We supply robotics kits to schools and clubs, and teachers keep asking for one that can enter contests as bought. We need a mini sumo robot kit: a small, self-driving two-wheeled robot that pushes its opponent out of a ring.

1. It must pass the class gauge, 100 x 100 mm seen from above, and weigh no more than 500 g. Height is free.
2. The ring is 770 mm across, black, with a 25 mm white rim. The robot must find an opponent anywhere on it, and notice the rim in time to stay in.
3. It must push a 500 g opponent until its own tyres slip, without stalling. Free speed: at least 0.7 m/s.
4. It must survive 60 N from a collision on the nose, the upper front or the side of a wheel, 10 N from an opponent riding up the nose, and a hand pressing with 50 N on top, over a wheel.
5. Power is one 9 V block battery, at most 48.5 x 26.5 x 17.5 mm over its studs. Pupils change it without tools. Rounds last up to three minutes.
6. Our lessons use a plug-in Nano-type controller: 2 x 15 pins at 2.54 mm, rows 15.24 mm apart, Mini-B USB. The USB socket must be reachable on the finished robot, and USB power alone must never turn the wheels.
7. Pupils assemble it with small hand tools and don't solder. They need spare fixing places and connections for their own additions.
8. No edge may cut fingers.
9. From the front it should look like an animal's face, because pupils choose by looks.
10. We expect about 1,000 kits a year. Price matters a great deal: this is a cheap product, and tooling must suit that number.

# The design

**What the ring and the gauge ask**

The 100 mm square decides almost everything, since height is free. I measure from the middle of the wheel axle: x ahead, y to the left, z square to the decks.

I budget 360 g. Losing 0.8 m/s in 5 ms then gives 0.36 x 0.8 / 0.005 = 58 N, and the 390 g drawn so far gives 62 N; both agree with the 60 N collision load. The 10 N riding load is milder everywhere.

**Three storeys instead of one**

The controller board needs 80 x 50 mm, the wheels take 32 mm of length and the battery 26.5 mm. On one deck that is 50 + 32 + 26.5 = 108.5 mm before any nose, so a single tray loses. I stack three decks: drive and battery below, opponent sensors in the middle, electronics on top.

The upper bay sets the 25 mm spacing. The sensors' ring nuts are 23 mm across, and sit 0.4 mm above the middle deck and 1.6 mm below the top one. The same standoff serves both bays.

**The nose is the third foot**

Two wheels need a third support. A ball caster would carry weight that should hold the nose down, and the nose would have to float above the floor to let the ball touch. So the wedge's lower edge rests on the ring, and the chassis leans forward 3.9 degrees until it does. The slope then stands 44 degrees to the floor. Length comes to 97.4 mm, from tyre to tip.

The wedge is 1.9 mm stainless steel 304, 96 mm wide, with one bend. A 60 N hit is worst at the edge, 30.6 mm below the flange: 60 x 30.6 / (96 x 1.9² / 6) = 32 MPa, where the steel yields at about 205 MPa. Strength would allow thinner sheet. I spend the weight, about 90 g, to keep the edge on the floor.

The edge is cut square and deburred for pupils' fingers. Its upper corner therefore stands 1.9 x cos 44° = 1.4 mm off the floor, and a sharper opponent can get under it.

**Motors that reach into their wheels**

Each wheel has a bought 6 V gearmotor, 12 x 10 mm in section and 24 mm long, geared 30:1 for 500 rpm. With a 32 mm tyre that is 500 / 60 x π x 0.032 = 0.84 m/s.

With plain hubs outboard of the gearboxes, the solder tabs of the two motors would all but meet in the middle, and each tread would hang nearly 12 mm beyond its bearing. I make the hub a cup, 20 mm inside and 11.5 mm deep, and let the gearbox reach in. The middle of the tread then lies 0.2 mm from the gearbox face, and 24 mm stays free between the tabs for wires.

For the push, I take the whole robot's weight on the tyres, 3.8 N, and an opponent's full 4.9 N halfway up the slope, of which the axle carries about 0.9 N. With a friction of 1, each wheel needs 4.7 x 16 / 2 = 38 N mm. The motor stalls at 60 N mm on 6 V. I estimate that a fresh 9 V block can feed both at about 45 N mm. The tyres slip first, but well above the rated 15 N mm, so hard pushes must be short.

**Holding the motor**

An ABS saddle clamps each can to the deck with two M2 screws 20.4 mm apart. A hand pressing over the wheel loads them most: the motor tips about the can's inner end, and each screw takes 50 x 22.5 / 6.9 / 2 = 82 N. A hood reaches into the hub with 0.7 mm of clearance, and traps the gearbox's rear plate against thrust both ways.

**Flat plates for a thousand kits**

The three decks and the face plate are 2.8 mm black acrylic, cut by laser. A moulded shell would need large tools that this volume can't repay, while flat plates need none. Only the bottom deck sees a second machine, for two counterbores that sink the line sensors' screw heads so they can't catch on the ring's edge.

The worst place is the middle deck. Its rear upper standoffs stand over the wheels, outside the lower ones. A 50 N hand acts 14 mm from a section where spare slots leave about 33 mm of acrylic: 50 x 14 / (33 x 2.8² / 6) = 16 MPa. At 2 mm thickness it would be 32 MPa, too much for a brittle sheet with square slot corners.

The wedge is cut by laser and bent on a brake. Hubs are turned from aluminium 6061-T6, and silicone tyres are cured on them. The brackets come from a small single-cavity mould.

**Seeing the opponent and the rim**

Two M18 infrared switches with 800 mm range sit in the face plate, 48 mm apart. They lean with the chassis, so their axes meet the floor about 700 mm ahead. The longest view on the ring is about 770 - 69 - 100 = 600 mm, allowing for both robots' lengths, so they still look above the floor there.

Two line sensors look down through windows at the deck's front corners. They sit 18.5 mm behind the wedge's edge, because further forward the slope leaves no room for their wires.

**The battery's lane**

The battery lies crosswise ahead of the motors and slides out to the left. The wedge's underside stops it in front. One spring steel clip does the rest: it stops the right end, presses the battery forward and hooks behind the snap. A strap or a lidded box would add parts and use height under the slope. The lane passes the front standoff by about 0.7 mm.

With the lane empty, the clip's leaf springs forward by its preload, and the end of its thumb tab by nearly twice as much. A preload of 2.5 mm would put that end about 0.9 mm into the lane, where a new battery could butt against it. I preload the leaf by 1.5 mm, which keeps the end about 0.9 mm behind the lane. The leaf still presses with about 1.5 N, three times the battery's weight.

**Power, board and wires**

The FR4 carrier board has the module in sockets and screw terminals for every lead, so pupils don't solder. Spare headers take their additions. A 1.5 A resettable fuse and the slide switch follow the battery, and each motor has a 0.5 A fuse. Motors and logic have separate diodes, and a voltage detector is meant to hold the motor bridge off below 5.4 V, to keep USB from driving the wheels. The program only notes the fuses, diodes, detector and bridge, and doesn't draw them.

Motor and battery wires drop from the board's right end through windows in both upper decks. Sensor wires leave at the front. The left line sensor's wires go round by the right, clear of the battery's way out. The switch knob passes under a Mini-B plug 8.5 mm thick with only about 0.1 mm to spare; a thicker plug won't seat.

**Assembly and service**

Motors, brackets, line sensors, clip and lower standoffs go on the bottom deck first, then the wheels, whose set screws are reached through the tread. The middle deck is built up separately with wedge, face plate and eyes, while its underside is open. It is then screwed down, followed by the top deck and the board. The top deck's screws must go in before the board covers some of them. Motor leads and boards arrive soldered.

**Check against the brief**

1. Size: met, 97.4 x 99.5 mm. Width has only 0.5 mm to spare, so every kit's deck needs gauging. Mass: the drawn parts add up to about 390 g before wires, over my 360 g budget but well under 500 g; to be weighed.
2. Finding an opponent: range and aim suffice; dark opponents, and false echoes from the white rim, are to be tested. Staying in: missed at full speed. When a sensor meets white, the wedge's edge has about 6.5 mm of ring left. At an assumed 5 m/s² of braking, that allows only √(2 x 5 x 0.0065) = 0.25 m/s. The code gets no earlier sign of the rim, so I limit its search to 0.25 m/s, or less if the braking measured on a ring is weaker, and allow more only while the eyes see an opponent; any faster, the edge drops and can hook. A charge that misses can still overrun, and even a sensor right at the edge would allow only √(2 x 5 x 0.025) = 0.5 m/s: can the buyer accept that?
3. Speed: met, 0.84 m/s. Pushing without stall: met by calculation on a fresh battery, for a friction of up to about 1.2; to be tested on a tired one.
4. Nose: met in the wedge, 32 MPa of about 205 MPa in a collision, and 10 x 45.3 / (96 x 1.9² / 6) = 8 MPa with an opponent riding on its tip; the screwed acrylic joints behind it are to be tested. Upper front: not shown. Between the eyes, the face plate takes 60 x 11.9 x 13.1 / 25 / (29.8 x 2.8² / 6) = 10 MPa once it meets the top deck, 0.3 mm behind it, but the square corners of its middle nut slot raise that; the eyes stand 9.6 mm ahead of the plate, and the horns stand free above that deck, so all three are to be tested. Side of a wheel: to be tested, since the small gearbox takes the thrust. Hand on top: 16 MPa in the middle deck before the slots' corners raise it, and the load ends in one small gearbox's bushes; to be tested.
5. Battery change: needs no tools, but the clip's tab ends 2 mm from a standoff, so it is to be tested with pupils' thumbs. Three minutes of hard pushing: to be tested, since it takes 38 / 15 = 2.5 times the motors' rated torque; the time they bear that must be measured, and the code must end each push within it. Protecting the motor of a held wheel: missed. A wheel held fast may not open its fuse, and must be freed within about half a minute. Pupils may not notice in time, so before release the carrier board needs a cut-out that stops a motor left too long at the current of a hard push or more, since two held wheels share the battery and get only 45 / 60 = 75% of stall current each; how it senses that current has to be worked out, and its delay found by test, so that hard pushes still get through. The model below doesn't have this cut-out yet.
6. Controller and USB socket: met, with the plug limit above. No turning on USB power alone: not shown, since that circuit isn't drawn; it must be drawn, then tested.
7. Hand tools, no soldering, spare places: met, with four slots and two holes free in the middle deck, and four sensor terminals free on the board. The loose M2 nuts need pliers.
8. Edges: met along the wedge's front, which is square and deburred, at the cost of the 1.4 mm lip. Left sharp, the wedge's front corners and the horns' tips would be points, so they are cut round, to 3 mm on the wedge and 2 mm on the horns. Both are to be tested in pupils' hands. The outer corners of the bottom and middle decks and the wedge's rear corners are still square, and must be rounded too. Safe ends on the battery clip: missed. Its tab and its end stop finish in bare steel only 0.38 mm thick, which can cut the thumb on the tab or the finger that pushes the battery out. A soft coat 1 mm thick would touch the tyre when the tab is pushed back, and a tab short enough to avoid that would stand in a new battery's way. Before any pupil handles a kit, the hook, preload and tab must be worked out together, so that a covered end clears both. The end stop needs a safe end too, and more room for it than its 0.5 mm of play to the battery. The model below has neither yet.
9. Face: met, with eyes, brows and horns above, and whiskers and a mouth cut in the wedge.
10. Volume: the processes suit 1,000 a year. Price: not costed; parts, cutting and moulds must be priced before the mould is ordered.

design.py (build123d, millimetres) builds the pieces and their assembly, and ends with product, the parts list, where each made piece names the folder of its shop programs. Its other words: bodies: what moves as one, the first standing still; joins: how the copies of a body hold; joints: a tree, each at 0 in the pose drawn; holds_by: the pair that keeps a setting, or hand, or load; flexible: thin and springy; stops: copies that meet at the end of a range; couples: gears, screws, belts and cables; rolls: how it runs on the floor; cables: drawn only; order: each copy with the way it comes from, and how far; show: about six seconds of the product at work; along: threaded on before the wire is fixed; in_place: wound, tied or threaded where it sits; yearly: how many are made in a year; spec: the ratings, loads, sizes and flows of such a product; drives: what moves each axis; unit: two parts of one bought reducer or screw. Part 1 of 2:

FILE: design.py
"""Mini sumo robot: three acrylic decks on brass standoffs, a steel wedge, two geared wheels, two infrared eyes."""

import math

from build123d import *


# Chassis sizes run from the middle of the wheel axle: x ahead, y to the robot's left, z square to the decks.
RIGHT, LEFT = -1, 1
SIDES = (RIGHT, LEFT)
ON_BASE = (Align.CENTER, Align.CENTER, Align.MIN)
UNDER_BASE = (Align.CENTER, Align.CENTER, Align.MAX)

# Fasteners
M2, M3, M4 = 2, 3, 4
M2_HOLE, M3_HOLE = 2.2, 3.2
M2_NUT_AF, M2_NUT_H = 4, 1.6
M3_NUT_AF, M3_NUT_H = 5.5, 2.4
M3_HEAD_D, M3_HEAD_H = 5.8, 1.6
M2_HEAD_D, M2_HEAD_H, M2_COUNTERBORE = 4, 1.6, 4.5
DECK_SCREW_L, WEDGE_SCREW_L, BOARD_SCREW_L = 8, 12, 6
SMALL_SCREW_L, BRACKET_SCREW_L, SET_SCREW_L = 6, 10, 8
STANDOFF_AF, STANDOFF_L, BOARD_STANDOFF_L = 4.7, 25, 10
STANDOFF_THREAD_L = 9

# Gearmotor: N20 size, 12 x 10 mm, 3 mm D shaft
MOTOR_D, MOTOR_FLATS, CAN_CORNER_R = 12, 10, 1.2
GEARBOX_L, CAN_L, END_CAP_L = 9, 13.5, 1.5
GEAR_PLATE_T, GEAR_PLATE_R, GEAR_PLATES_Z = 0.8, 0.8, (0, -3.8, -8.2)
MOTOR_FACE_Y = 37.9
MOTOR_L = GEARBOX_L + CAN_L + END_CAP_L
SHAFT_D, SHAFT_L, SHAFT_FLAT = 2.97, 10, 1
ROTOR_SHAFT_D, ARMATURE_D, RUNNING_PLAY = 1, 7.6, 0.05
TAB_X, TAB_L = 4, 2
GEAR_RATIO = 30
WHEEL_RPM, WHEEL_RATED_NM, WHEEL_STALL_NM = 500, 0.015, 0.06

# Deck stack
ACRYLIC = 2.8
BOTTOM_TOP = -MOTOR_FLATS / 2
BOTTOM_Z = BOTTOM_TOP - ACRYLIC
MIDDLE_Z = BOTTOM_TOP + STANDOFF_L
MIDDLE_TOP = MIDDLE_Z + ACRYLIC
TOP_Z = MIDDLE_TOP + STANDOFF_L
TOP_TOP = TOP_Z + ACRYLIC
PCB = 1.6
BOARD_Z = TOP_TOP + BOARD_STANDOFF_L
BOARD_TOP = BOARD_Z + PCB
CUT_R = 0.5  # corners of small windows and slots

BOTTOM_W, BOTTOM_FRONT, NOTCH_X = 99.5, 71, 20.5
TAIL_W, TAIL_X = 52, -15.5
BODY_W, MIDDLE_FRONT, MIDDLE_REAR, TAIL_EAR_R = 96, 47, -11.5, 3.6
TOP_W, TOP_FRONT, TOP_REAR, TOP_R = 92, 38.3, -12.6, 5
LOWER_POSTS = [(x, side * y) for x, y in ((24.5, 41.5), (MIDDLE_REAR, 14.5)) for side in SIDES]
WEDGE_POSTS = [(32, side * 41) for side in SIDES]
REAR_POSTS = [(-7.8, y) for _, y in WEDGE_POSTS]
UPPER_POSTS = WEDGE_POSTS + REAR_POSTS

SPARE_HOLE_D, SPARE_HOLE = 4, (-4.2, 32.3)
SLANT_SLOT, SLANT_SLOT_AT, SLANT_SLOT_STEP, SLANT = (6.4, 3.2), (1.8, 30.2), 8.8, 45
WIRE_SLOT, WIRE_SLOT_AT = (6, 3), (21, 34.4)
MIDDLE_WINDOW, MIDDLE_WINDOW_X = (16, 22), 9
TOP_WINDOW, TOP_WINDOW_X, WINDOW_R = (24, 24), 12, 3
TOP_HOLE_D, TOP_HOLE_AT = 12, (19, 25)
TOP_SLOT, TOP_SLOT_AT = (3, 6), (5.5, 27.5)

# Face plate; its heights run from the middle deck
FACE_X, FACE_H, HORN_H, HORN_Y, HORN_R = 40, 35.5, 41, 37.5, 2
EYE_Y, EYE_H, EYE_HOLE_D = 24, 11.9, 18.2
BROW = [(12, 23.8), (16.5, 22), (35, 31), (30.7, 32.4)]
T_SLOT_Y, T_SLOT_H = 39.7, 9.8
NUT_SLOT, NUT_SLOT_H = (5.7, 3.5), 3.2
FACE_TAB_Y, FACE_TAB_W, FACE_TAB_L, TAB_PLAY = 12, 8, 2.3, 0.3
FACE_SCREWS = [(FACE_X, side * T_SLOT_Y) for side in SIDES]

# Wedge; its edge is cut square and deburred, and places on the slope run up from the tip
WEDGE_T, WEDGE_BEND_R, WEDGE_ANGLE = 1.9, 2, 40
WEDGE_REAR, WEDGE_KNEE, WEDGE_SLOPE_L, WEDGE_CORNER_R = 28.5, 47.5, 45.3, 3
WHISKERS, WHISKER_W, WHISKER_PITCH, WHISKER_Y = 3, 3.2, 7.6, 19.6
WHISKER_FOOT, WHISKER_L, WHISKER_RAKE = 22.5, 5, 15
MOUTH_HALF_W, MOUTH_FOOT, MOUTH_RISE, MOUTH_W = 17.6, 10.3, 6.2, 2.2

# Wheel; its lengths run outward from the hub's open end
HUB_D, HUB_W, HUB_Y, HUB_RIM_R = 27, 21.6, 27.6, 1
HUB_BORE, LEAD_IN = 3, 0.3
DISH_D, DISH_DEPTH = 21, 1.2
DISH_R = (DISH_D**2 / 4 + DISH_DEPTH**2) / (2 * DISH_DEPTH)
POCKET_D, POCKET_DEPTH, POCKET_CHAMFER = 20, 11.5, 0.5  # room for the gearbox and its bracket
GROOVE_W, GROOVE_DEPTH, GROOVE_AT, GROOVE_PITCH, GROOVES = 2, 0.8, 2.5, 4.5, 3
HUB_HOLE_D, HUB_HOLE_R, HUB_HOLE_STEP, HUB_HOLE_GROUPS, HUB_HOLE_SINK_D = 2.3, 7.8, 25, 3, 3.7
SET_SCREW_AT, SET_TAP_D, SET_DRILL_PAST = 17, 3.3, 1.2
TYRE_D, TYRE_W, TYRE_AT, TYRE_EDGE_R = 32, 20, 0.5, 0.5
KEY_HOLE_D = 5  # way for the set screw through the tread
WHEEL_TURN = {RIGHT: 223, LEFT: 160}

# Motor bracket; its heights run from the bottom deck, its lengths outward from its screws
BRACKET_W, BRACKET_Y, BRACKET_HEEL, BRACKET_WALL, BRACKET_R, DRAFT = 15.6, 22.3, -6.8, 1.6, 5, 1
EAR_X, EAR_R, EAR_H, EAR_FLOOR, EAR_ROOT_R = 10.2, 3.6, 4, 2.2, 0.5
BRACKET_SCREWS = [(way * EAR_X, side * BRACKET_Y) for side in SIDES for way in (-1, 1)]
# A hood reaches into the hub, and holds the gearbox's rear plate between a shoulder and three keys
HOOD_R, KEYS, KEY_PITCH, KEY_W, KEY_H, KEY_PLAY = 3, 3, 2.7, 1, 1.5, 0.1
SHOULDER_AT = MOTOR_FACE_Y - GEARBOX_L - KEY_PLAY - BRACKET_Y
KEY_AT = SHOULDER_AT + GEAR_PLATE_T + 2 * KEY_PLAY
HOOD_END = MOTOR_FACE_Y + GEAR_PLATES_Z[1] - GEAR_PLATE_T - KEY_PLAY - BRACKET_Y
RIB_X, RIB_D, RIB_CRUSH, TUNNEL_PLAY = 2, 0.8, 0.05, 0.1  # the ears seat on the deck, and two crush ribs bear on the can

# Eye: M18 x 1 infrared switch; its lengths run back from the lens
EYE_D, EYE_PITCH, EYE_FRONT, EYE_L = 18, 1, 51, 50
LENS_D, LENS_L, LENS_PITCH, EYE_CAP_L = 17, 3, 6.2, 2.5
EYE_WALL, EYE_BOOT_L = 1.8, 4
EYE_TURN = {RIGHT: 25, LEFT: 62}
RING_NUT_D, RING_NUT_AF, RING_NUT_L, RING_KNURL_L, RING_RIBS = 23, 20.6, 8.2, 4.2, 60
TRIMMER_D, TRIMMER_OFF = 2.4, 5.6
EYE_Z = MIDDLE_TOP + EYE_H

# Line sensor; its places run inward from the screw
LINE_X, LINE_Y = 62.5, 44
LINE_L, LINE_W, LINE_END = 14, 7.6, 2.2
LINE_EYE_AT, LINE_PADS_AT, LINE_PAD_HOLE = 5.9, 10.4, 0.9
LINE_WINDOW, LINE_WINDOW_AT = (6.6, 7.8), 7.7
LINE_SCREWS = [(LINE_X, side * LINE_Y) for side in SIDES]

# Battery: IEC 6LR61 at its largest, studs 12.7 mm apart. It slides in from the left, and lies against the wedge's underside.
BATTERY_W, BATTERY_H, BATTERY_L, BATTERY_R, STUD_L, STUD_PITCH = 26.5, 17.5, 45.5, 1.5, 3, 12.7
BATTERY_REAR, SNAP_T = 27.9, 2.5
BATTERY_END = (BATTERY_L + STUD_L + SNAP_T) / 2
BATTERY_X, BATTERY_Y = BATTERY_REAR + BATTERY_W / 2, BATTERY_L - BATTERY_END

# Battery clip: an end stop, a back wall on a foot, a leaf that presses the battery ahead, and a hook behind the snap
CLIP_T, CLIP_R, CLIP_H, CLIP_LIFT = 0.38, 1.6, 10, 2.6
CLIP_GAP, CLIP_END_PLAY, CLIP_STOP_L, CLIP_WALL_L = 0.8, 0.5, 12, 16
HOOK_L, RAMP_L, RAMP_ANGLE, LEAF_PRELOAD = 7.5, 16, 45, 1.5
FOOT_Y, FOOT_W, FOOT_L, FOOT_HOLE_AT, FOOT_HOLE_PITCH = -17, 12, 7.4, 4.6, 7
CLIP_X = BATTERY_REAR - CLIP_GAP - CLIP_T / 2
CLIP_SCREWS = [(CLIP_X - FOOT_HOLE_AT, FOOT_Y + way * FOOT_HOLE_PITCH / 2) for way in (-1, 1)]

# Carrier board; its places run from the middle of its four screws
BOARD_X, BOARD_W, BOARD_L, BOARD_SHIFT = 13.4, 50, 80, 2.3
BOARD_R = {RIGHT: 7, LEFT: 12}
BOARD_HOLES = [(way * 21.3, side * 31.8) for way in (1, -1) for side in SIDES]
BOARD_POSTS = [(BOARD_X + x, y) for x, y in BOARD_HOLES]
PITCH, PIN_W, PIN_HOLE, PIN_TAIL = 2.54, 0.64, 1, 3.2
HEADER_H, HEADER_PIN_H, SOCKET_H = 2.5, 9, 8.5
POLE_PITCH, POLE_HOLE, TERMINAL_DEPTH, TERMINAL_H, WIRE_ENTRY_H = 3.81, 1.2, 7.2, 9, 2.6
SENSOR_ROW_X, SENSOR_ROW_Y, POWER_ROW_Y, POWER_STEP = 17.2, -4.8, -31.7, 13.2
# Places are (x, y, turn); a row of pins lies along x before it is turned.
SENSOR_TERMINALS = [(way * SENSOR_ROW_X, SENSOR_ROW_Y + (k - 1.5) * 3 * POLE_PITCH, way * 90) for way in (1, -1) for k in range(4)]
POWER_TERMINALS = [(k * POWER_STEP, POWER_ROW_Y, 0) for k in (1, 0, -1)]  # right motor, battery, left motor
END_ROW_Y = 37.8
ANALOGUE_HEADER, START_HEADER = (5.4, END_ROW_Y, 180), (-13.7, END_ROW_Y, 180)
PORT_HEADERS = [(way * 16.4, 20.3, 180) for way in (1, -1)]
MODULE_Y, MODULE_L, MODULE_W, MODULE_PINS, MODULE_ROWS = 1.6, 43.8, 18, 15, 15.24  # Nano socket, 2 x 15
MODULE_Z = BOARD_TOP + SOCKET_H + HEADER_H
SOCKETS = [(way * MODULE_ROWS / 2, MODULE_Y, 90) for way in (1, -1)]
USB_Y, PROCESSOR_Y, RESET_Y, LAMPS_Y, ICSP_Y = -19.9, -6, 5.1, 11.5, 18.7  # from the module's middle
RESONATOR_OFF = 6.2  # from the processor's middle
SWITCH_AT, SWITCH_BODY, SWITCH_FRAME_T, SWITCH_TRAVEL = (0, -23.5, 0), (13, 6.7, 6.4), 0.4, 3
SWITCH_KNOB = (4, 4, 3.8)  # the short knob, which passes under a Mini-B plug 8.5 mm thick
SWITCH_PITCH, SWITCH_HOLE, SWITCH_PIN = 4.7, 1.7, (0.76, 1.27)  # flat terminals of the SS-12D10
DIP_AT, DIP_BODY, DIP_WAYS, DIP_ROWS = (13.4, 29.2, 0), (9.4, 9.8, 5.8), 3, 7.62
BUZZER_AT, BUZZER_D, BUZZER_H, BUZZER_PINS = (3.2, 28.9, 0), 9, 6, 4
BUTTON_AT, BUTTON_W, BUTTON_H, BUTTON_LEGS = (-14.1, 29.2, 0), 6, 3.5, (4.5, 6.5)
BUTTON_HOLE, BUTTON_LEG, BUTTON_LEG_H = 1, (0.7, 0.3), 1.5  # flat legs of a 6 x 6 tactile switch
CAPACITOR_D, CAPACITOR_H, CAPACITOR_X, CAPACITOR_Y = 4, 5.8, 2.8, 17
CAPACITORS = [(way * CAPACITOR_X, CAPACITOR_Y, 90) for way in (-1, 1)]  # reservoirs of the motors and of the logic
SMALL_HOLE, SMALL_LEAD_D = 0.8, 0.55

# Cables
WIRE_D, EYE_CABLE_D, BEND_RADII = 1.5, 3.4, 3.1

# The chassis leans forward about the axle until the lower edge of the wedge lies on the floor.
SLOPE_COS, SLOPE_SIN = math.cos(math.radians(WEDGE_ANGLE)), math.sin(math.radians(WEDGE_ANGLE))
TIP_X, TIP_Z = WEDGE_KNEE + WEDGE_SLOPE_L * SLOPE_COS, MIDDLE_Z - WEDGE_SLOPE_L * SLOPE_SIN
EDGE_X, EDGE_Z = TIP_X - WEDGE_T * SLOPE_SIN, TIP_Z - WEDGE_T * SLOPE_COS
LEAN = math.degrees(math.asin(TYRE_D / 2 / math.hypot(EDGE_X, EDGE_Z)) + math.atan2(EDGE_Z, EDGE_X))
CHASSIS = Pos(0, 0, TYRE_D / 2) * Rot(0, LEAN, 0)


def both_sides(x, y):
    return [(x, side * y) for side in SIDES]


def row(count, pitch):
    """Places of a row of pins along x, about its middle."""
    return [((k - (count - 1) / 2) * pitch, 0) for k in range(count)]


def pins_at(place, pins):
    """Where the pins of a part lie on the carrier board."""
    x, y, turn = place
    return [(x + v.X, y + v.Y) for v in (Vector(*pin).rotate(Axis.Z, turn) for pin in pins)]


LINE_PADS = [(x, LINE_PADS_AT) for x, _ in row(3, PITCH)]
DIP_PINS = [(x, way * DIP_ROWS / 2) for way in (-1, 1) for x, _ in row(DIP_WAYS, PITCH)]
BUTTON_PINS = [(a * BUTTON_LEGS[0] / 2, b * BUTTON_LEGS[1] / 2) for a in (-1, 1) for b in (-1, 1)]
# Every leaded part of the carrier board: place, pins, hole.
LEADED_PARTS = [
    *[(place, row(3, POLE_PITCH), POLE_HOLE) for place in SENSOR_TERMINALS],
    *[(place, row(2, POLE_PITCH), POLE_HOLE) for place in POWER_TERMINALS],
    *[(place, row(MODULE_PINS, PITCH), PIN_HOLE) for place in SOCKETS],
    *[(place, row(4, PITCH), PIN_HOLE) for place in PORT_HEADERS],
    (ANALOGUE_HEADER, row(10, PITCH), PIN_HOLE),
    (START_HEADER, row(3, PITCH), PIN_HOLE),
    (SWITCH_AT, row(3, SWITCH_PITCH), SWITCH_HOLE),
    (DIP_AT, DIP_PINS, SMALL_HOLE),
    (BUZZER_AT, row(2, BUZZER_PINS), SMALL_HOLE),
    (BUTTON_AT, BUTTON_PINS, BUTTON_HOLE),
]


# ---------------------------------------------------------------- plates


def make_bottom_deck():
    with BuildPart() as deck:
        with BuildSketch() as plan:
            with Locations((NOTCH_X, 0)):
                Rectangle(BOTTOM_FRONT - NOTCH_X, BOTTOM_W, align=(Align.MIN, Align.CENTER))
            with Locations((TAIL_X, 0)):
                Rectangle(NOTCH_X - TAIL_X, TAIL_W, align=(Align.MIN, Align.CENTER))
            fillet([v for v in plan.vertices() if v.X > 0 and abs(v.Y) < TAIL_W / 2 + 1], ACRYLIC / 2)
            with Locations(*both_sides(LINE_X, LINE_Y - LINE_WINDOW_AT)):
                RectangleRounded(*LINE_WINDOW, CUT_R, mode=Mode.SUBTRACT)
        extrude(amount=ACRYLIC)
        with Locations(*LOWER_POSTS):
            Hole(M3_HOLE / 2)
        with Locations(*BRACKET_SCREWS, *CLIP_SCREWS):
            Hole(M2_HOLE / 2)
        with Locations(*[Pos(x, y) * Rot(180, 0, 0) for x, y in LINE_SCREWS]):  # the heads lie flush, and can't catch on the ring's edge
            CounterBoreHole(M2_HOLE / 2, M2_COUNTERBORE / 2, M2_HEAD_H)
    return deck.part


def make_middle_deck():
    with BuildPart() as deck:
        with BuildSketch():
            with Locations((MIDDLE_REAR, 0)):
                Rectangle(MIDDLE_FRONT - MIDDLE_REAR, BODY_W, align=(Align.MIN, Align.CENTER))
            with Locations(*LOWER_POSTS[2:]):
                Circle(TAIL_EAR_R)
            with Locations((MIDDLE_WINDOW_X, 0)):
                RectangleRounded(*MIDDLE_WINDOW, WINDOW_R, mode=Mode.SUBTRACT)
            with Locations(*both_sides(*WIRE_SLOT_AT)):
                RectangleRounded(*WIRE_SLOT, CUT_R, mode=Mode.SUBTRACT)
            with Locations(*both_sides(FACE_X, FACE_TAB_Y)):
                Rectangle(ACRYLIC + TAB_PLAY, FACE_TAB_W + TAB_PLAY, mode=Mode.SUBTRACT)
            for side in SIDES:  # spare slots, on a slant
                with Locations(Location((SLANT_SLOT_AT[0], side * SLANT_SLOT_AT[1]), side * SLANT)):
                    with Locations((0, 0), (SLANT_SLOT_STEP, 0)):
                        Rectangle(*SLANT_SLOT, mode=Mode.SUBTRACT)
        extrude(amount=ACRYLIC)
        with Locations(*LOWER_POSTS, *UPPER_POSTS, *FACE_SCREWS):
            Hole(M3_HOLE / 2)
        with Locations(*both_sides(*SPARE_HOLE)):
            Hole(SPARE_HOLE_D / 2)
    return deck.part


def make_top_deck():
    with BuildPart() as deck:
        with BuildSketch():
            with Locations((TOP_REAR, 0)):
                RectangleRounded(TOP_FRONT - TOP_REAR, TOP_W, TOP_R, align=(Align.MIN, Align.CENTER))
            with Locations((TOP_WINDOW_X, 0)):
                RectangleRounded(*TOP_WINDOW, WINDOW_R, mode=Mode.SUBTRACT)
            with Locations(*both_sides(*TOP_SLOT_AT)):
                RectangleRounded(*TOP_SLOT, CUT_R, mode=Mode.SUBTRACT)
        extrude(amount=ACRYLIC)
        with Locations(*UPPER_POSTS, *BOARD_POSTS):
            Hole(M3_HOLE / 2)
        with Locations(*both_sides(*TOP_HOLE_AT)):
            Hole(TOP_HOLE_D / 2)
    return deck.part


def make_face_plate():
    """Lies flat: x across the robot, y up from the middle deck."""
    foot = (Align.CENTER, Align.MIN)
    with BuildPart() as plate:
        with BuildSketch():
            Polygon((0, 0), (BODY_W / 2, 0), (BODY_W / 2, HORN_H), (HORN_Y, FACE_H), (0, FACE_H), align=None)
            with Locations((FACE_TAB_Y, -FACE_TAB_L)):
                Rectangle(FACE_TAB_W, FACE_TAB_L, align=foot)
            Polygon(*BROW, align=None, mode=Mode.SUBTRACT)
            mirror(about=Plane.YZ)
            with Locations(*row(3, T_SLOT_Y)):
                Rectangle(M3_HOLE, T_SLOT_H, align=foot, mode=Mode.SUBTRACT)
                with Locations((0, NUT_SLOT_H)):
                    Rectangle(*NUT_SLOT, align=foot, mode=Mode.SUBTRACT)
        extrude(amount=ACRYLIC)
        chamfer(plate.edges().filter_by(Axis.Z).group_by(Axis.Y)[0], CUT_R)
        fillet(plate.edges().filter_by(Axis.Z).group_by(Axis.Y)[-1], HORN_R)  # the horns' tips
        with Locations((-EYE_Y, EYE_H), (EYE_Y, EYE_H)):
            Hole(EYE_HOLE_D / 2)
    return plate.part


def wedge_slots():
    """Whiskers and mouth: x across the robot, y up the slope from the tip."""
    rake = math.tan(math.radians(WHISKER_RAKE))
    with BuildSketch() as slots:
        for k in range(WHISKERS):
            inner, outer = WHISKER_Y + k * WHISKER_PITCH, WHISKER_Y + k * WHISKER_PITCH + WHISKER_W
            tops = [(x, WHISKER_FOOT + WHISKER_L + (x - WHISKER_Y) * rake) for x in (outer, inner)]
            Polygon((inner, WHISKER_FOOT), (outer, WHISKER_FOOT), *tops, align=None)
        corner = MOUTH_FOOT + MOUTH_RISE
        Polygon((0, MOUTH_FOOT), (MOUTH_HALF_W, corner), (MOUTH_HALF_W, corner + MOUTH_W), (0, MOUTH_FOOT + MOUTH_W), align=None)
        mirror(about=Plane.YZ)
    return slots.sketch


def make_wedge():
    """z = 0 is the top of the flange, which lies under the middle deck."""
    inner_knee = WEDGE_KNEE - WEDGE_T * math.tan(math.radians(WEDGE_ANGLE / 2))
    tip, edge = (TIP_X, TIP_Z - MIDDLE_Z), (EDGE_X, EDGE_Z - MIDDLE_Z)
    slope = Plane((tip[0], 0, tip[1]), x_dir=(0, 1, 0), z_dir=(SLOPE_SIN, 0, SLOPE_COS))
    slots = wedge_slots()
    with BuildPart() as wedge:
        with BuildSketch(Plane.XZ) as section:
            Polygon((WEDGE_REAR, 0), (WEDGE_REAR, -WEDGE_T), (inner_knee, -WEDGE_T), edge, tip, (WEDGE_KNEE, 0), align=None)
            fillet(section.vertices().sort_by_distance((WEDGE_KNEE, 0))[0], WEDGE_BEND_R + WEDGE_T)
            fillet(section.vertices().sort_by_distance((inner_knee, -WEDGE_T))[0], WEDGE_BEND_R)
        extrude(amount=BODY_W / 2, both=True)
        fillet(wedge.edges().filter_by(lambda e: abs(e.length - WEDGE_T) < 0.01).sort_by(Axis.X)[-2:], WEDGE_CORNER_R)  # the front corners
        with BuildSketch(slope):
            add(slots)
        extrude(amount=-WEDGE_T, mode=Mode.SUBTRACT)
        with Locations(*WEDGE_POSTS, *FACE_SCREWS):
            Hole(M3_HOLE / 2)
    return wedge.part


# ---------------------------------------------------------------- wheels and drives


def groove_places():
    return [GROOVE_AT + k * GROOVE_PITCH for k in range(GROOVES)]


def hub_hole_angles():
    return [180 + group * 360 / HUB_HOLE_GROUPS + k * HUB_HOLE_STEP for group in range(HUB_HOLE_GROUPS) for k in (-1, 0, 1)]


def make_wheel_hub():
    """Axis z, open end at z = 0, set screw along +x."""
    with BuildPart() as hub:
        with BuildSketch(Plane.XZ) as section:
            Rectangle(HUB_D / 2, HUB_W, align=Align.MIN)
            fillet(section.vertices().sort_by_distance((HUB_D / 2, HUB_W))[0], HUB_RIM_R)
            Rectangle(POCKET_D / 2, POCKET_DEPTH, align=Align.MIN, mode=Mode.SUBTRACT)
            chamfer(section.vertices().sort_by_distance((POCKET_D / 2, 0))[0], POCKET_CHAMFER)
            chamfer(section.vertices().sort_by_distance((HUB_D / 2, 0))[0], LEAD_IN)
            with Locations(*[(HUB_D / 2 - GROOVE_DEPTH, z) for z in groove_places()]):
                Rectangle(GROOVE_DEPTH, GROOVE_W, align=Align.MIN, mode=Mode.SUBTRACT)
            with Locations((0, HUB_W - DISH_DEPTH + DISH_R)):
                Circle(DISH_R, mode=Mode.SUBTRACT)
        revolve(axis=Axis.Z)
        with Locations(Location((0, 0, POCKET_DEPTH), (180, 0, 0))):
            CounterSinkHole(HUB_BORE / 2, HUB_BORE / 2 + LEAD_IN, HUB_W, 90)
        with Locations(*[Rot(0, 0, angle) * Pos(HUB_HOLE_R, 0, HUB_W) for angle in hub_hole_angles()]):
            CounterSinkHole(HUB_HOLE_D / 2, HUB_HOLE_SINK_D / 2, HUB_W - POCKET_DEPTH, 90)
        with Locations(Plane.YZ.location * Pos(0, SET_SCREW_AT, 0)):
            Cylinder(M4 / 2, HUB_D / 2, align=ON_BASE, mode=Mode.SUBTRACT)
            Cylinder(SET_TAP_D / 2, SET_DRILL_PAST, align=UNDER_BASE, mode=Mode.SUBTRACT)
            with Locations((0, 0, -SET_DRILL_PAST)):
                Cone(0, SET_TAP_D / 2, 0.3 * SET_TAP_D, align=UNDER_BASE, mode=Mode.SUBTRACT)
    return hub.part


def make_tyre():
    """In the hub's coordinates; its ribs fill the hub's grooves."""
    with BuildPart() as tyre:
        with BuildSketch(Plane.XZ) as section:
            with Locations((HUB_D / 2, TYRE_AT)):
                Rectangle((TYRE_D - HUB_D) / 2, TYRE_W, align=Align.MIN)
            fillet(section.vertices().group_by(Axis.X)[-1], TYRE_EDGE_R)
            with Locations(*[(HUB_D / 2 - GROOVE_DEPTH, z) for z in groove_places()]):
                Rectangle(GROOVE_DEPTH, GROOVE_W, align=Align.MIN)
        revolve(axis=Axis.Z)
        with Locations(Plane.YZ.location * Pos(0, SET_SCREW_AT, 0)):
            Cylinder(KEY_HOLE_D / 2, TYRE_D, align=ON_BASE, mode=Mode.SUBTRACT)
    return tyre.part


def motor_section(inset=0):
    """The flatted round of the motor can."""
    with BuildSketch() as section:
        Circle(MOTOR_D / 2 - inset)
        Rectangle(2 * MOTOR_D, MOTOR_FLATS - 2 * inset, mode=Mode.INTERSECT)
        fillet([v for v in section.vertices() if abs(v.Y) > 1], CAN_CORNER_R - inset)
    return section.sketch


def bracket_blank():
    """The bracket's outside: saddle, hood and ears."""
    foot, high = (Align.CENTER, Align.MIN), MOTOR_FLATS + TUNNEL_PLAY + BRACKET_WALL
    with BuildPart() as blank:
        for start, radius in ((BRACKET_HEEL, BRACKET_R), (SHOULDER_AT - BRACKET_WALL, HOOD_R)):
            with BuildSketch(Plane.XZ.offset(-start)) as section:
                with Locations((0, BOTTOM_TOP)):
                    Trapezoid(BRACKET_W, high, 90 - DRAFT, align=foot)
                fillet(section.vertices().group_by(Axis.Y)[-1], radius)
            extrude(amount=start - HOOD_END)
        with BuildSketch(Plane.YZ):
            with Locations((BRACKET_HEEL, BOTTOM_TOP)):
                Trapezoid(HOOD_END - BRACKET_HEEL, high + 1, 90 - DRAFT, align=Align.MIN)
        extrude(amount=BRACKET_W, both=True, mode=Mode.INTERSECT)
        with BuildSketch(Plane.XY.offset(BOTTOM_TOP)):
            SlotCenterToCenter(2 * EAR_X, 2 * EAR_R)
        extrude(amount=EAR_H, taper=DRAFT)
        roots = [e for e in blank.edges().filter_by(Axis.Y) if abs(e.center().Z - BOTTOM_TOP - EAR_H) < 0.01]
        fillet(roots, EAR_ROOT_R)
    return blank.part


def bracket_tunnel():
    """The room for the can and, from the shoulder on, for the gearbox; the keys and the crush ribs hang into it."""
    can, lean, roof = motor_section(-TUNNEL_PLAY), math.radians(DRAFT), MOTOR_FLATS / 2 + TUNNEL_PLAY
    flank, touch = (MOTOR_D / 2 + TUNNEL_PLAY) * math.cos(lean), (MOTOR_D / 2 + TUNNEL_PLAY) * math.sin(lean)
    foot = flank + (touch - BOTTOM_TOP) * math.tan(lean)
    with BuildPart() as tunnel:
        with BuildSketch(Plane.XZ.offset(-SHOULDER_AT)):
            add(can)
            split(bisect_by=Plane.XZ.offset(-touch), keep=Keep.BOTTOM)
            Polygon((-foot, BOTTOM_TOP), (foot, BOTTOM_TOP), (flank, touch), (-flank, touch), align=None)
            with Locations(*[(x, MOTOR_FLATS / 2 - RIB_CRUSH + RIB_D / 2) for x in (-RIB_X, RIB_X)]):
                Circle(RIB_D / 2, mode=Mode.SUBTRACT)
        extrude(amount=SHOULDER_AT - BRACKET_HEEL)
        with BuildSketch(Plane.XZ.offset(-SHOULDER_AT)) as section:
            with Locations((0, BOTTOM_TOP)):
                Trapezoid(2 * foot + TUNNEL_PLAY, roof - BOTTOM_TOP, 90 - DRAFT, align=(Align.CENTER, Align.MIN))
            fillet(section.vertices().group_by(Axis.Y)[-1], GEAR_PLATE_R)
        extrude(amount=SHOULDER_AT - HOOD_END)
        with BuildPart(mode=Mode.SUBTRACT) as keys:
            with Locations(*[(x, KEY_AT, roof) for x, _ in row(KEYS, KEY_PITCH)]):
                Box(KEY_W, HOOD_END, KEY_H + TUNNEL_PLAY, align=(Align.CENTER, Align.MIN, Align.MAX))
            chamfer(keys.edges().group_by(Axis.Z)[0].filter_by(Axis.X), LEAD_IN)
    return tunnel.part


def make_motor_bracket():
    """The motor's axis is y, with the wheel toward +y."""
    blank, tunnel, ears = bracket_blank(), bracket_tunnel(), row(2, 2 * EAR_X)
    with BuildPart() as bracket:
        add(blank)
        add(tunnel, mode=Mode.SUBTRACT)
        with BuildSketch(Plane.XY.offset(BOTTOM_TOP + EAR_FLOOR)):
            with Locations(*ears):
                RegularPolygon(M2_NUT_AF / 2 + 0.05, 6, major_radius=False, rotation=30)
        extrude(amount=EAR_H - EAR_FLOOR, taper=-DRAFT, mode=Mode.SUBTRACT)
        with Locations(*ears):
            Hole(M2_HOLE / 2)
    return bracket.part


# The gearmotor's parts share their origin: the middle of the gearbox face, shaft along +z.
LAY_GEARS = [(3.6, -5.1, 2.3), (-3.6, -6, 2.3), (3.6, -7.1, 2.3), (-3.6, -1.1, 2.3), (-3.6, -2.3, 0.9)]  # x, top, radius


def make_gearbox():
    """Three plates on two pillars, with the lay gears as plain discs"""
    with BuildPart() as gearbox:
        with BuildSketch(*[Plane.XY.offset(z) for z in GEAR_PLATES_Z]):
            RectangleRounded(MOTOR_D, MOTOR_FLATS, GEAR_PLATE_R)
        extrude(amount=-GEAR_PLATE_T)
        with Locations((4.6, 3.7), (-4.6, -3.7)):
            Cylinder(0.9, GEARBOX_L, align=UNDER_BASE)  # pillars
        with Locations(*row(2, 2 * LAY_GEARS[0][0])):
            Cylinder(0.5, GEARBOX_L, align=UNDER_BASE)  # lay shafts
        for x, top, radius in LAY_GEARS:
            with Locations((x, 0, top)):
                Cylinder(radius, 0.7, align=UNDER_BASE)
        Cylinder(2, 0.7, align=ON_BASE)  # bronze bush
        with Locations((0, 0, 1)):
            Hole(SHAFT_D / 2 + RUNNING_PLAY / 2, 1 + GEAR_PLATE_T)
        Hole(1 + RUNNING_PLAY / 2, -GEAR_PLATES_Z[1] + GEAR_PLATE_T)
        with Locations((0, 0, GEAR_PLATES_Z[2])):
            Hole(1.3, GEAR_PLATE_T)
    return gearbox.part


def make_output_shaft():
    """3 mm D shaft."""
    with BuildPart() as shaft:
        Cylinder(SHAFT_D / 2, SHAFT_L, align=ON_BASE)
        chamfer(shaft.edges().sort_by(Axis.Z)[-1], LEAD_IN)
        Cylinder(SHAFT_D / 2, GEAR_PLATE_T + 0.1, align=UNDER_BASE)
        Cylinder(1, -GEAR_PLATES_Z[1] + GEAR_PLATE_T, align=UNDER_BASE)
        with Locations((0, 0, -2.1)):
            Cylinder(2.6, 1.6, align=UNDER_BASE)  # output gear
        with Locations((SHAFT_FLAT, 0, 2)):
            Box(SHAFT_D, SHAFT_D, SHAFT_L, align=(Align.MIN, Align.CENTER, Align.MIN), mode=Mode.SUBTRACT)
    return shaft.part


def make_motor_can():
    """Drawn can."""
    outside, inside = motor_section(), motor_section(0.5)
    with BuildPart() as can:
        with BuildSketch(Plane.XY.offset(-GEARBOX_L)):
            add(outside)
        extrude(amount=-CAN_L)
        with BuildSketch(Plane.XY.offset(-GEARBOX_L - 0.8)):
            add(inside)
        extrude(amount=-CAN_L, mode=Mode.SUBTRACT)
        with BuildSketch(Plane.XY.offset(-GEARBOX_L - 1.8)):
            Circle(MOTOR_D / 2 - 0.3)
            Rectangle(MOTOR_D, 0.6 * MOTOR_FLATS, mode=Mode.INTERSECT)
            Circle(ARMATURE_D / 2 + 0.25, mode=Mode.SUBTRACT)
        extrude(amount=-9)
        Hole((ROTOR_SHAFT_D + RUNNING_PLAY) / 2)
    return can.part


def make_motor_rotor():
    """Shaft, pinion, three-pole armature and commutator"""
    with BuildPart() as rotor:
        with Locations((0, 0, -4.8)):
            Cylinder(ROTOR_SHAFT_D / 2, MOTOR_L - 4, align=UNDER_BASE)
        with Locations((0, 0, -7)):
            Cylinder(1.2, 1.9, align=UNDER_BASE)
        with BuildSketch(Plane.XY.offset(-GEARBOX_L - 2.3)):
            Circle(ARMATURE_D / 2)
            with PolarLocations(ARMATURE_D / 2, 3):
                Rectangle(4, 1, mode=Mode.SUBTRACT)
        extrude(amount=-8)
        with Locations((0, 0, -GEARBOX_L - CAN_L + 0.1)):
            Cylinder(1.2, 2.5, align=ON_BASE)
    return rotor.part


def make_motor_end_cap():
    section = motor_section()
    with BuildPart() as cap:
        with BuildSketch(Plane.XY.offset(-MOTOR_L)):
            add(section)
        extrude(amount=END_CAP_L)
        with Locations((0, 0, -MOTOR_L)):
            Cylinder(2.5, 1.2, align=UNDER_BASE)
            Hole((ROTOR_SHAFT_D + RUNNING_PLAY) / 2)
    return cap.part


def make_motor_tab():
    with BuildPart() as tab:
        Box(0.3, 1.6, TAB_L, align=UNDER_BASE)
        with Locations(Plane.YZ.location * Pos(0, -0.6 * TAB_L)):
            Hole(0.4)
    return tab.part


# ---------------------------------------------------------------- sensors and battery
# The eye's parts share their origin: the middle of the lens rim, looking along +z.
BARREL_L = EYE_L - LENS_L - EYE_CAP_L


def make_eye_barrel():
    """M18 x 1; behind the nuts the thread is drawn as rings"""
    rear = -LENS_L - BARREL_L
    with BuildPart() as barrel:
        with BuildSketch(Plane.XZ):
            with Locations((EYE_D / 2 - EYE_WALL, rear)):
                Rectangle(EYE_WALL, BARREL_L, align=Align.MIN)
            with Locations(*[(EYE_D / 2, rear + (k + 0.8) * EYE_PITCH) for k in range(25)]):
                Rectangle(0.55 * EYE_PITCH, 0.55 * EYE_PITCH, rotation=45, mode=Mode.SUBTRACT)
        revolve(axis=Axis.Z)
    return barrel.part


def make_eye_lens():
    """Filter front with a raised rim, and a domed lens each for lamp and receiver."""
    with BuildPart() as lens:
        Cylinder(LENS_D / 2, LENS_L, align=UNDER_BASE)
        chamfer(lens.edges().sort_by(Axis.Z)[-1], 0.2)
        Cylinder(LENS_D / 2 - 1.3, 1.6, align=UNDER_BASE, mode=Mode.SUBTRACT)
        with BuildSketch(Plane.XY.offset(-1.6)):
            with Locations(*row(2, LENS_PITCH)):
                Circle(3.7)
            Rectangle(0.7, LENS_D, mode=Mode.SUBTRACT)
        extrude(amount=1.2)
        fillet([e for e in lens.edges() if abs(e.center().Z + 0.4) < 0.01], 0.6)
    return lens.part


def make_eye_circuit():
    """Board in the barrel, with the infrared lamp and the receiver behind the lenses"""
    with BuildPart() as circuit:
        with Locations((0, 0, -EYE_L + EYE_CAP_L)):
            Box(EYE_D - 2 * EYE_WALL - 0.1, 1, BARREL_L - 8, align=ON_BASE)
            with Locations((0, 1.2, 14), (0, -1.2, 26)):
                Box(5, 1.5, 6)
        with Locations(*[(x, 0, -LENS_L) for x, _ in row(2, LENS_PITCH)]):
            Cylinder(2.5, 9, align=UNDER_BASE)
    return circuit.part


def make_eye_cap():
    """Rear cap with cable boot, lamp, and the seat of the range trimmer."""
    with BuildPart() as cap:
        with Locations((0, 0, -EYE_L)):
            Cylinder(LENS_D / 2, EYE_CAP_L, align=ON_BASE)
            fillet(cap.edges().sort_by(Axis.Z)[0], 0.6)
            Cone(2.5, 3, EYE_BOOT_L, align=UNDER_BASE)
            with Locations((0, -TRIMMER_OFF)):
                Cylinder(1.5, 1.2, align=UNDER_BASE)
            fillet(cap.edges().filter_by(GeomType.CIRCLE).sort_by_distance((0, -TRIMMER_OFF, -EYE_L - 2))[0], 1)
            with Locations((0, TRIMMER_OFF)):
                Cylinder(TRIMMER_D / 2, EYE_CAP_L / 2, align=ON_BASE, mode=Mode.SUBTRACT)
    return cap.part


def make_eye_trimmer():
    """Slotted head of the range trimmer."""
    with BuildPart() as trimmer:
        with Locations((0, TRIMMER_OFF, -EYE_L + EYE_CAP_L / 2)):
            Cylinder(TRIMMER_D / 2, EYE_CAP_L / 2 + 0.6, align=UNDER_BASE)
        chamfer(trimmer.edges().sort_by(Axis.Z)[0], 0.2)
        with Locations((0, TRIMMER_OFF, -EYE_L)):
            Box(0.4, 2 * TRIMMER_D, 1, align=UNDER_BASE, mode=Mode.SUBTRACT)
    return trimmer.part


def make_ring_nut():
    """M18 x 1, ribbed collar on z = 0, hexagon with turned corners above it."""
    ribs = [Vector(RING_NUT_D / 2 - 0.35 * (k % 2), 0).rotate(Axis.Z, 180 * k / RING_RIBS) for k in range(2 * RING_RIBS)]
    with BuildPart() as nut:
        with BuildSketch():
            Circle(RING_NUT_D / 2 - 0.4)
            RegularPolygon(RING_NUT_AF / 2, 6, major_radius=False, mode=Mode.INTERSECT)
        extrude(amount=RING_NUT_L)
        fillet(nut.edges().group_by(Axis.Z)[-1], 0.5)
        with BuildSketch():
            Polygon(*ribs, align=None)
        extrude(amount=RING_KNURL_L)
        Hole(EYE_D / 2)
    return nut.part


def make_line_sensor():
    """Origin at the screw, pads toward +y; the parts stand on top here, and face the floor on the robot."""
    with BuildPart() as board:
        with BuildSketch():
            with Locations((0, -LINE_END)):
                RectangleRounded(LINE_W, LINE_L, CUT_R, align=(Align.CENTER, Align.MIN))
        extrude(amount=PCB)
        Hole(M2_HOLE / 2)
        with Locations(*LINE_PADS):
            Hole(LINE_PAD_HOLE / 2)
    return board.part


def make_battery():
    """The jacket's rim is z = 0, and is folded over both end plates; the studs point up."""
    rim, sunk = 1.2, 0.4
    with BuildPart() as battery:
        with BuildSketch():
            RectangleRounded(BATTERY_W, BATTERY_H, BATTERY_R)
        extrude(amount=-BATTERY_L)
        fillet(battery.edges().filter_by(Plane.XY), 0.5)
        with BuildSketch(Plane.XY, Plane.XY.offset(sunk - BATTERY_L)):
            RectangleRounded(BATTERY_W - 2 * rim, BATTERY_H - 2 * rim, CUT_R)
        extrude(amount=-sunk, mode=Mode.SUBTRACT)
        with BuildSketch(Plane.XY.offset(-sunk)):
            with Locations((STUD_PITCH / 2, 0)):
                Circle(2.85)
            with Locations((-STUD_PITCH / 2, 0)):
                RegularPolygon(4.3, 6)
                Circle(2.85, mode=Mode.SUBTRACT)
        extrude(amount=STUD_L + sunk)
    return battery.part


def make_battery_snap():
    """In the battery's coordinates: a socket for its stud, and a stud for its socket."""
    with BuildPart() as snap:
        with BuildSketch(Plane.XY.offset(STUD_L)):
            SlotOverall(BATTERY_W - 1, 13)
        extrude(amount=SNAP_T)
        fillet(snap.edges().group_by(Axis.Z)[-1], 1.2)
        with BuildSketch(Plane.XY.offset(STUD_L)):
            with Locations((STUD_PITCH / 2, 0)):
                RegularPolygon(4.3, 6)
                Circle(2.85, mode=Mode.SUBTRACT)
            with Locations((-STUD_PITCH / 2, 0)):
                Circle(2.85)
        extrude(amount=0.4 - STUD_L)
    return snap.part


def clip_corners():
    """The middle of the clip's strip as it sits: end stop, back wall, leaf, hook, and the ramp that is also its thumb tab."""
    end = BATTERY_END + CLIP_T / 2
    heel = Vector(CLIP_X, -end - CLIP_END_PLAY)
    root = heel + Vector(0, CLIP_WALL_L)
    tip = Vector(CLIP_X + CLIP_GAP * (end - root.Y) / (BATTERY_Y - root.Y), end)
    barb = tip + Vector(HOOK_L, 0)
    return [heel + Vector(CLIP_STOP_L, 0), heel, root, tip, barb, barb + Vector(0, RAMP_L).rotate(Axis.Z, RAMP_ANGLE)]


def make_battery_clip():
    """Stands on z = 0; free, its leaf stands further ahead by the preload"""
    with BuildPart() as clip:
        with BuildSketch(Plane.XY.offset(CLIP_LIFT)):
            with BuildLine():
                FilletPolyline(*clip_corners(), radius=CLIP_R + CLIP_T / 2)
            trace(line_width=CLIP_T)
        extrude(amount=CLIP_H)
        with BuildSketch(Plane.XZ.offset(-FOOT_Y)):
            with BuildLine():
                FilletPolyline((CLIP_X - FOOT_L, CLIP_T / 2), (CLIP_X, CLIP_T / 2), (CLIP_X, CLIP_LIFT), radius=CLIP_R + CLIP_T / 2)
            trace(line_width=CLIP_T)
        extrude(amount=FOOT_W / 2, both=True)
        fillet(clip.edges().filter_by(lambda e: abs(e.length - CLIP_T) < 0.01).sort_by(Axis.Y)[-2:], CLIP_R)
        with Locations(*CLIP_SCREWS):
            Hole(M2_HOLE / 2)
    return clip.part


# ---------------------------------------------------------------- carrier board and its parts


def carrier_outline():
    with BuildSketch() as outline:
        with Locations((0, BOARD_SHIFT)):
            Rectangle(BOARD_W, BOARD_L)
        fillet(outline.vertices().group_by(Axis.Y)[0], BOARD_R[RIGHT])
        fillet(outline.vertices().group_by(Axis.Y)[-1], BOARD_R[LEFT])
    return outline.sketch


def make_carrier_board():
    outline = carrier_outline()
    with BuildPart() as board:
        with BuildSketch():
            add(outline)
            for place, pins, hole in LEADED_PARTS:
                with Locations(*pins_at(place, pins)):
                    Circle(hole / 2, mode=Mode.SUBTRACT)
        extrude(amount=PCB)
        with Locations(*BOARD_HOLES):
            Hole(M3_HOLE / 2)
    return board.part


# Leaded parts stand on z = 0, the top of the board.
CAGE, CAGE_FLOOR, POLE_PIN_D = (2.9, 3.2, 4), 0.6, 1


def make_terminal(poles):
    """Housing of a screw terminal; the wires come from -y."""
    half, end = TERMINAL_DEPTH / 2, poles * POLE_PITCH / 2 - 0.08
    with BuildPart() as housing:
        with BuildSketch(Plane.YZ):
            Polygon((-half, 0), (half, 0), (half, 5.6), (1.9, TERMINAL_H), (-2, TERMINAL_H), (-half, 4.8), align=None)
        extrude(amount=end, both=True)
        with Locations(*row(poles, POLE_PITCH)):
            with Locations((0, CAGE[1] / 2, CAGE_FLOOR)):
                Box(CAGE[0], TERMINAL_DEPTH, CAGE[2], align=(Align.CENTER, Align.MAX, Align.MIN), mode=Mode.SUBTRACT)
            with Locations((0, 0, TERMINAL_H)):
                CounterBoreHole(POLE_PIN_D / 2, 1.4, TERMINAL_H - CAGE[2])
        for y in (2.6, -1.8):  # ribs and grooves, by which the blocks slide together
            with Locations((-end, y)):
                Box(0.8, 0.4, 5.6, align=ON_BASE)
            with Locations((end, y)):
                Box(0.7, 0.6, TERMINAL_H, align=ON_BASE, mode=Mode.SUBTRACT)
    return housing.part


def make_terminal_clamp():
    """Cage, slotted screw and solder pin of one pole."""
    with BuildPart() as clamp:
        with Locations((0, 0, CAGE_FLOOR)):
            Box(*CAGE, align=ON_BASE)
            Cylinder(1.3, TERMINAL_H - 1.6 - CAGE_FLOOR, align=ON_BASE)
            Cylinder(POLE_PIN_D / 2, PIN_TAIL + CAGE_FLOOR, align=UNDER_BASE)
        with Locations((0, 0, TERMINAL_H - 1.6)):
            Box(3, 0.5, 1.2, mode=Mode.SUBTRACT)
        with Locations(Plane.XZ.location * Pos(0, WIRE_ENTRY_H, -0.8)):
            Cylinder(1, CAGE[1], align=ON_BASE, mode=Mode.SUBTRACT)
    return clamp.part


def make_header(count, rows=1):
    """Plastic strip of a pin header."""
    with BuildPart() as strip:
        with BuildSketch():
            Rectangle(count * PITCH - 0.1, rows * PITCH - 0.7)
            with GridLocations(PITCH, PITCH, count, rows):
                RectangleRounded(PITCH - 0.1, PITCH - 0.04, 0.4)
                Rectangle(PIN_W, PIN_W, mode=Mode.SUBTRACT)
        extrude(amount=HEADER_H)
    return strip.part


def make_header_pin():
    with BuildPart() as pin:
        with Locations((0, 0, -PIN_TAIL)):
            Box(PIN_W, PIN_W, PIN_TAIL + HEADER_PIN_H, align=ON_BASE)
        chamfer(pin.edges().group_by(Axis.Z)[-1], 0.18)
    return pin.part


def make_module_socket():
    with BuildPart() as socket:
        Box(MODULE_PINS * PITCH + 0.4, PITCH, SOCKET_H, align=ON_BASE)
        with GridLocations(PITCH, PITCH, MODULE_PINS - 1, 2):  # a groove between each two contacts
            Box(0.3, 0.3, SOCKET_H, align=ON_BASE, mode=Mode.SUBTRACT)
        with Locations(*row(MODULE_PINS, PITCH)):
            Cylinder(PIN_HOLE / 2 - 0.1, PIN_TAIL, align=UNDER_BASE)
            with Locations((0, 0, SOCKET_H)):
                Box(PIN_W + 0.2, PIN_W - 0.04, SOCKET_H - 2, align=UNDER_BASE, mode=Mode.SUBTRACT)
    return socket.part


SWITCH_BASE = (SWITCH_BODY[0] - 2 * SWITCH_FRAME_T, SWITCH_BODY[1], SWITCH_BODY[2] - SWITCH_FRAME_T)
SWITCH_SLOT = (SWITCH_KNOB[0] + SWITCH_TRAVEL, SWITCH_KNOB[1] + 0.1, 3)

def make_switch_body():
    """Steel frame of the slide switch: a strap over the base's top and ends."""
    with BuildPart() as body:
        Box(*SWITCH_BODY, align=ON_BASE)
        fillet(body.edges().group_by(Axis.Z)[-1].filter_by(Axis.Y), 0.5)
        Box(*SWITCH_BASE, align=ON_BASE, mode=Mode.SUBTRACT)
        with Locations((0, 0, SWITCH_BODY[2])):
            Box(*SWITCH_SLOT, align=UNDER_BASE, mode=Mode.SUBTRACT)
    return body.part


def make_switch_base():
    with BuildPart() as base:
        Box(*SWITCH_BASE, align=ON_BASE)
        with Locations((0, 0, SWITCH_BODY[2])):
            Box(*SWITCH_SLOT, align=UNDER_BASE, mode=Mode.SUBTRACT)
        with Locations(*row(3, SWITCH_PITCH)):
            Box(*SWITCH_PIN, PIN_TAIL, align=ON_BASE, mode=Mode.SUBTRACT)
    return base.part


def make_switch_pin():
    with BuildPart() as pin:
        Box(*SWITCH_PIN, 2 * PIN_TAIL)
    return pin.part


def make_switch_knob():
    """z = 0 is the top of the frame."""
    with BuildPart() as knob:
        Box(*SWITCH_KNOB, align=ON_BASE)
        chamfer(knob.edges().group_by(Axis.Z)[-1], 0.3)
        with Locations(*[(x, 0, SWITCH_KNOB[2]) for x, _ in row(4, 0.8)]):
            Box(0.3, SWITCH_KNOB[1], 0.3, rotation=(0, 45, 0), mode=Mode.SUBTRACT)
        Box(SWITCH_KNOB[0], SWITCH_KNOB[1], SWITCH_SLOT[2] - RUNNING_PLAY, align=UNDER_BASE)
    return knob.part


def make_dip_switch():
    with BuildPart() as body:
        Box(*DIP_BODY, align=ON_BASE)
        with Locations((0, 0, DIP_BODY[2])):
            with Locations(*row(DIP_WAYS, PITCH)):
                Box(1.5, 4, 1, align=UNDER_BASE, mode=Mode.SUBTRACT)
        with Locations(*DIP_PINS):
            Cylinder(SMALL_LEAD_D / 2, PIN_TAIL, align=UNDER_BASE)
    return body.part


def make_dip_slider():
    """z = 0 is the top of the switch."""
    with BuildPart() as slider:
        with Locations((0, 0, -1)):
            Box(1.5, 4, 0.7, align=ON_BASE)
            with Locations((0, -1.1)):
                Box(1.3, 1.6, 2.4, align=ON_BASE)
        fillet(slider.edges().group_by(Axis.Z)[-1], 0.3)
    return slider.part


def make_buzzer():
    with BuildPart() as buzzer:
        Cylinder(BUZZER_D / 2, BUZZER_H, align=ON_BASE)
        with Locations((0, 0, BUZZER_H)):
            Hole(0.9, 1.5)
        with Locations(*row(2, BUZZER_PINS)):
            Cylinder(SMALL_LEAD_D / 2, PIN_TAIL, align=UNDER_BASE)
    return buzzer.part


def make_buzzer_seal():
    """The peel-off washing seal with its tag."""
    with BuildPart() as seal:
        with BuildSketch():
            Circle(BUZZER_D / 2 - 0.1)
            with Locations((-BUZZER_D / 2, 0)):
                Circle(1.4)
        extrude(amount=0.15)
    return seal.part


def make_capacitor():
    """Electrolytic can on its seat; the seat's cut corners mark the plus side."""
    with BuildPart() as capacitor:
        Box(CAPACITOR_D + 0.3, CAPACITOR_D + 0.3, 1, align=ON_BASE)
        chamfer(capacitor.edges().filter_by(Axis.Z).group_by(Axis.X)[0], 0.9)
        Cylinder(CAPACITOR_D / 2, CAPACITOR_H, align=ON_BASE)
        fillet(capacitor.edges().sort_by(Axis.Z)[-1], 0.4)
    return capacitor.part


def make_button():
    with BuildPart() as button:
        Box(BUTTON_W, BUTTON_W, BUTTON_H - 0.3, align=ON_BASE)
        Cylinder(1.75, BUTTON_H + 1.5, align=ON_BASE)
        fillet(button.edges().sort_by(Axis.Z)[-1], 0.3)
        with GridLocations(4.2, 4.2, 2, 2):
            Cylinder(0.5, BUTTON_H + 0.4, align=ON_BASE)
        with Locations(*BUTTON_PINS):
            Box(*BUTTON_LEG, PIN_TAIL, align=UNDER_BASE)
            Box(*BUTTON_LEG, BUTTON_LEG_H, align=ON_BASE)
        with Locations(*[(x, 0, BUTTON_LEG_H) for x, _ in row(2, BUTTON_LEGS[0])]):  # opposite legs are one strip through the body
            Box(BUTTON_LEG[0], BUTTON_LEGS[1], BUTTON_LEG[1], align=UNDER_BASE)
    return button.part


def make_button_cover():
    with BuildPart() as cover:
        with BuildSketch(Plane.XY.offset(BUTTON_H)):
            Rectangle(BUTTON_W, BUTTON_W)
            Circle(1.8, mode=Mode.SUBTRACT)
            with GridLocations(4.2, 4.2, 2, 2):
                Circle(0.5, mode=Mode.SUBTRACT)
        extrude(amount=-0.3)
    return cover.part


# The module's parts stand on z = 0, the top of its board; the USB socket opens to -y.
MODULE_PIN_PLACES = [(x, y) for x, _ in row(2, MODULE_ROWS) for y, _ in row(MODULE_PINS, PITCH)]
ICSP_ROWS = [(0, ICSP_Y + y) for y, _ in row(2, PITCH)]


def make_module_board():
    with BuildPart() as board:
        with BuildSketch():
            Rectangle(MODULE_W, MODULE_L)
            with Locations(*MODULE_PIN_PLACES):
                Rectangle(PIN_W, PIN_W, mode=Mode.SUBTRACT)
            with Locations(*ICSP_ROWS):
                with Locations(*row(3, PITCH)):
                    Rectangle(PIN_W, PIN_W, mode=Mode.SUBTRACT)
        extrude(amount=-PCB)
        with GridLocations(MODULE_ROWS, (MODULE_PINS + 1) * PITCH, 2, 2):
            Hole(0.85)
    return board.part


def make_module_pin():
    """A header pin with its cone of solder."""
    with BuildPart() as pin:
        Box(PIN_W, PIN_W, PCB + HEADER_H + 6, align=UNDER_BASE)
        Cone(0.95, 0.35, 1.1, align=ON_BASE)
        Cylinder(0.35, 1.7, align=ON_BASE)
    return pin.part


USB_L, USB_H, USB_SHELL_T, USB_MOUTH_L, USB_PITCH = 9.2, 3.9, 0.4, 6, 0.8
USB_MOUTH = [(-2.9, 0.4), (2.9, 0.4), (2.9, 1.5), (3.45, 2.2), (3.45, 3.5), (-3.45, 3.5), (-3.45, 2.2), (-2.9, 1.5)]


def make_usb_socket():
    """Shell of the Mini-B receptacle: 6.9 x 3.1 mm mouth."""
    with BuildPart() as socket:
        with BuildSketch(Plane.XZ.offset(USB_L / 2)) as shell:
            Polygon((-3.3, 0), (3.3, 0), (3.3, 1.4), (3.85, 2.1), (3.85, USB_H), (-3.85, USB_H), (-3.85, 2.1), (-3.3, 1.4), align=None)
            fillet(shell.vertices().group_by(Axis.Y)[-1], 0.6)
            Polygon(*USB_MOUTH, align=None, mode=Mode.SUBTRACT)
        extrude(amount=-USB_L)
        with Locations((0, -1.2, USB_H)):
            with Locations(*row(2, 3.2), *row(2, 5.2)):  # spring tongues
                Box(0.3, 3.6, 1, mode=Mode.SUBTRACT)
            with Locations((0, 1.2)):
                Box(1.6, 1.6, 1, mode=Mode.SUBTRACT)
        with Locations((0, 1.3, 1.2)):  # lances in both sides
            Box(9, 1.4, 1, mode=Mode.SUBTRACT)
        with Locations((0, -0.9), (0, 3.5)):
            Box(9.8, 1.8, USB_SHELL_T, align=ON_BASE)  # solder feet
        with Locations(*[(x, USB_L / 2 + 0.8) for x, _ in row(5, USB_PITCH)]):
            Box(0.4, 1.6, USB_SHELL_T, align=ON_BASE)  # contact tails
    return socket.part


def make_usb_insert():
    """The receptacle's insulator; its tongue has a groove for each of the five contacts."""
    with BuildPart() as insert:
        with BuildSketch(Plane.XZ.offset(USB_L / 2 - USB_MOUTH_L)):
            Polygon(*USB_MOUTH, align=None)
        extrude(amount=USB_MOUTH_L + USB_SHELL_T - USB_L)
        with BuildSketch(Plane.XZ.offset(USB_L / 2 - USB_MOUTH_L)):
            with Locations((0, 2.2)):
                Rectangle(4.8, 1.2)
            with Locations(*[(x, 1.6) for x, _ in row(5, USB_PITCH)]):
                Rectangle(0.45, 1, mode=Mode.SUBTRACT)
        extrude(amount=USB_MOUTH_L - 0.5)
    return insert.part


def make_processor():
    """TQFP-32 body."""
    with BuildPart() as chip:
        with Locations((0, 0, 0.2)):
            Box(7, 7, 1, align=ON_BASE)
        chamfer(chip.edges().group_by(Axis.Z)[-1], 0.2)
    return chip.part


def make_processor_leads():
    with BuildPart() as leads:
        Box(6.9, 6.9, 0.2, align=ON_BASE)
        with PolarLocations(4.05, 4):
            with GridLocations(0, 0.8, 1, 8):
                Box(1.1, 0.38, 0.6, align=ON_BASE)
                Box(1.6, 0.38, 0.2, align=ON_BASE)
    return leads.part


def make_reset_button():
    with BuildPart() as button:
        Box(6, 3.6, 1.7, align=ON_BASE)
        Box(8, 0.8, 0.3, align=ON_BASE)
        with BuildSketch(Plane.XY.offset(1.7)):
            RectangleRounded(3, 1.5, 0.4)
        extrude(amount=0.9)
    return button.part


def make_resonator():
    with BuildPart() as resonator:
        Box(3.2, 1.3, 0.9, align=ON_BASE)
        with Locations(*row(3, 1.2)):
            Box(0.4, 1.7, 0.4, align=ON_BASE)
    return resonator.part


def make_module_chip_part():
    """A lamp or resistor of size 0805."""
    with BuildPart() as part:
        Box(1.25, 2, 0.7, align=ON_BASE)
        chamfer(part.edges().group_by(Axis.Z)[-1].filter_by(Axis.X), 0.3)
    return part.part


# ---------------------------------------------------------------- fasteners


def make_screw(d, length, head_d, head_h, crown):
    """Cross-recess pan head screw; the head bears on z = 0."""
    with BuildPart() as screw:
        Cylinder(head_d / 2, head_h, align=ON_BASE)
        fillet(screw.edges().sort_by(Axis.Z)[-1], crown)
        Cylinder(d / 2, length, align=UNDER_BASE)
        chamfer(screw.edges().sort_by(Axis.Z)[0], 0.12 * d)
        for plane in (Plane.XZ, Plane.YZ):
            with BuildSketch(plane):
                Polygon((-0.55 * d, head_h), (-0.15 * d, 0.2), (0.15 * d, 0.2), (0.55 * d, head_h), align=None)
            extrude(amount=0.13 * d, both=True, mode=Mode.SUBTRACT)
    return screw.part


def make_m3_screw(length):
    return make_screw(M3, length, M3_HEAD_D, M3_HEAD_H, 0.5)
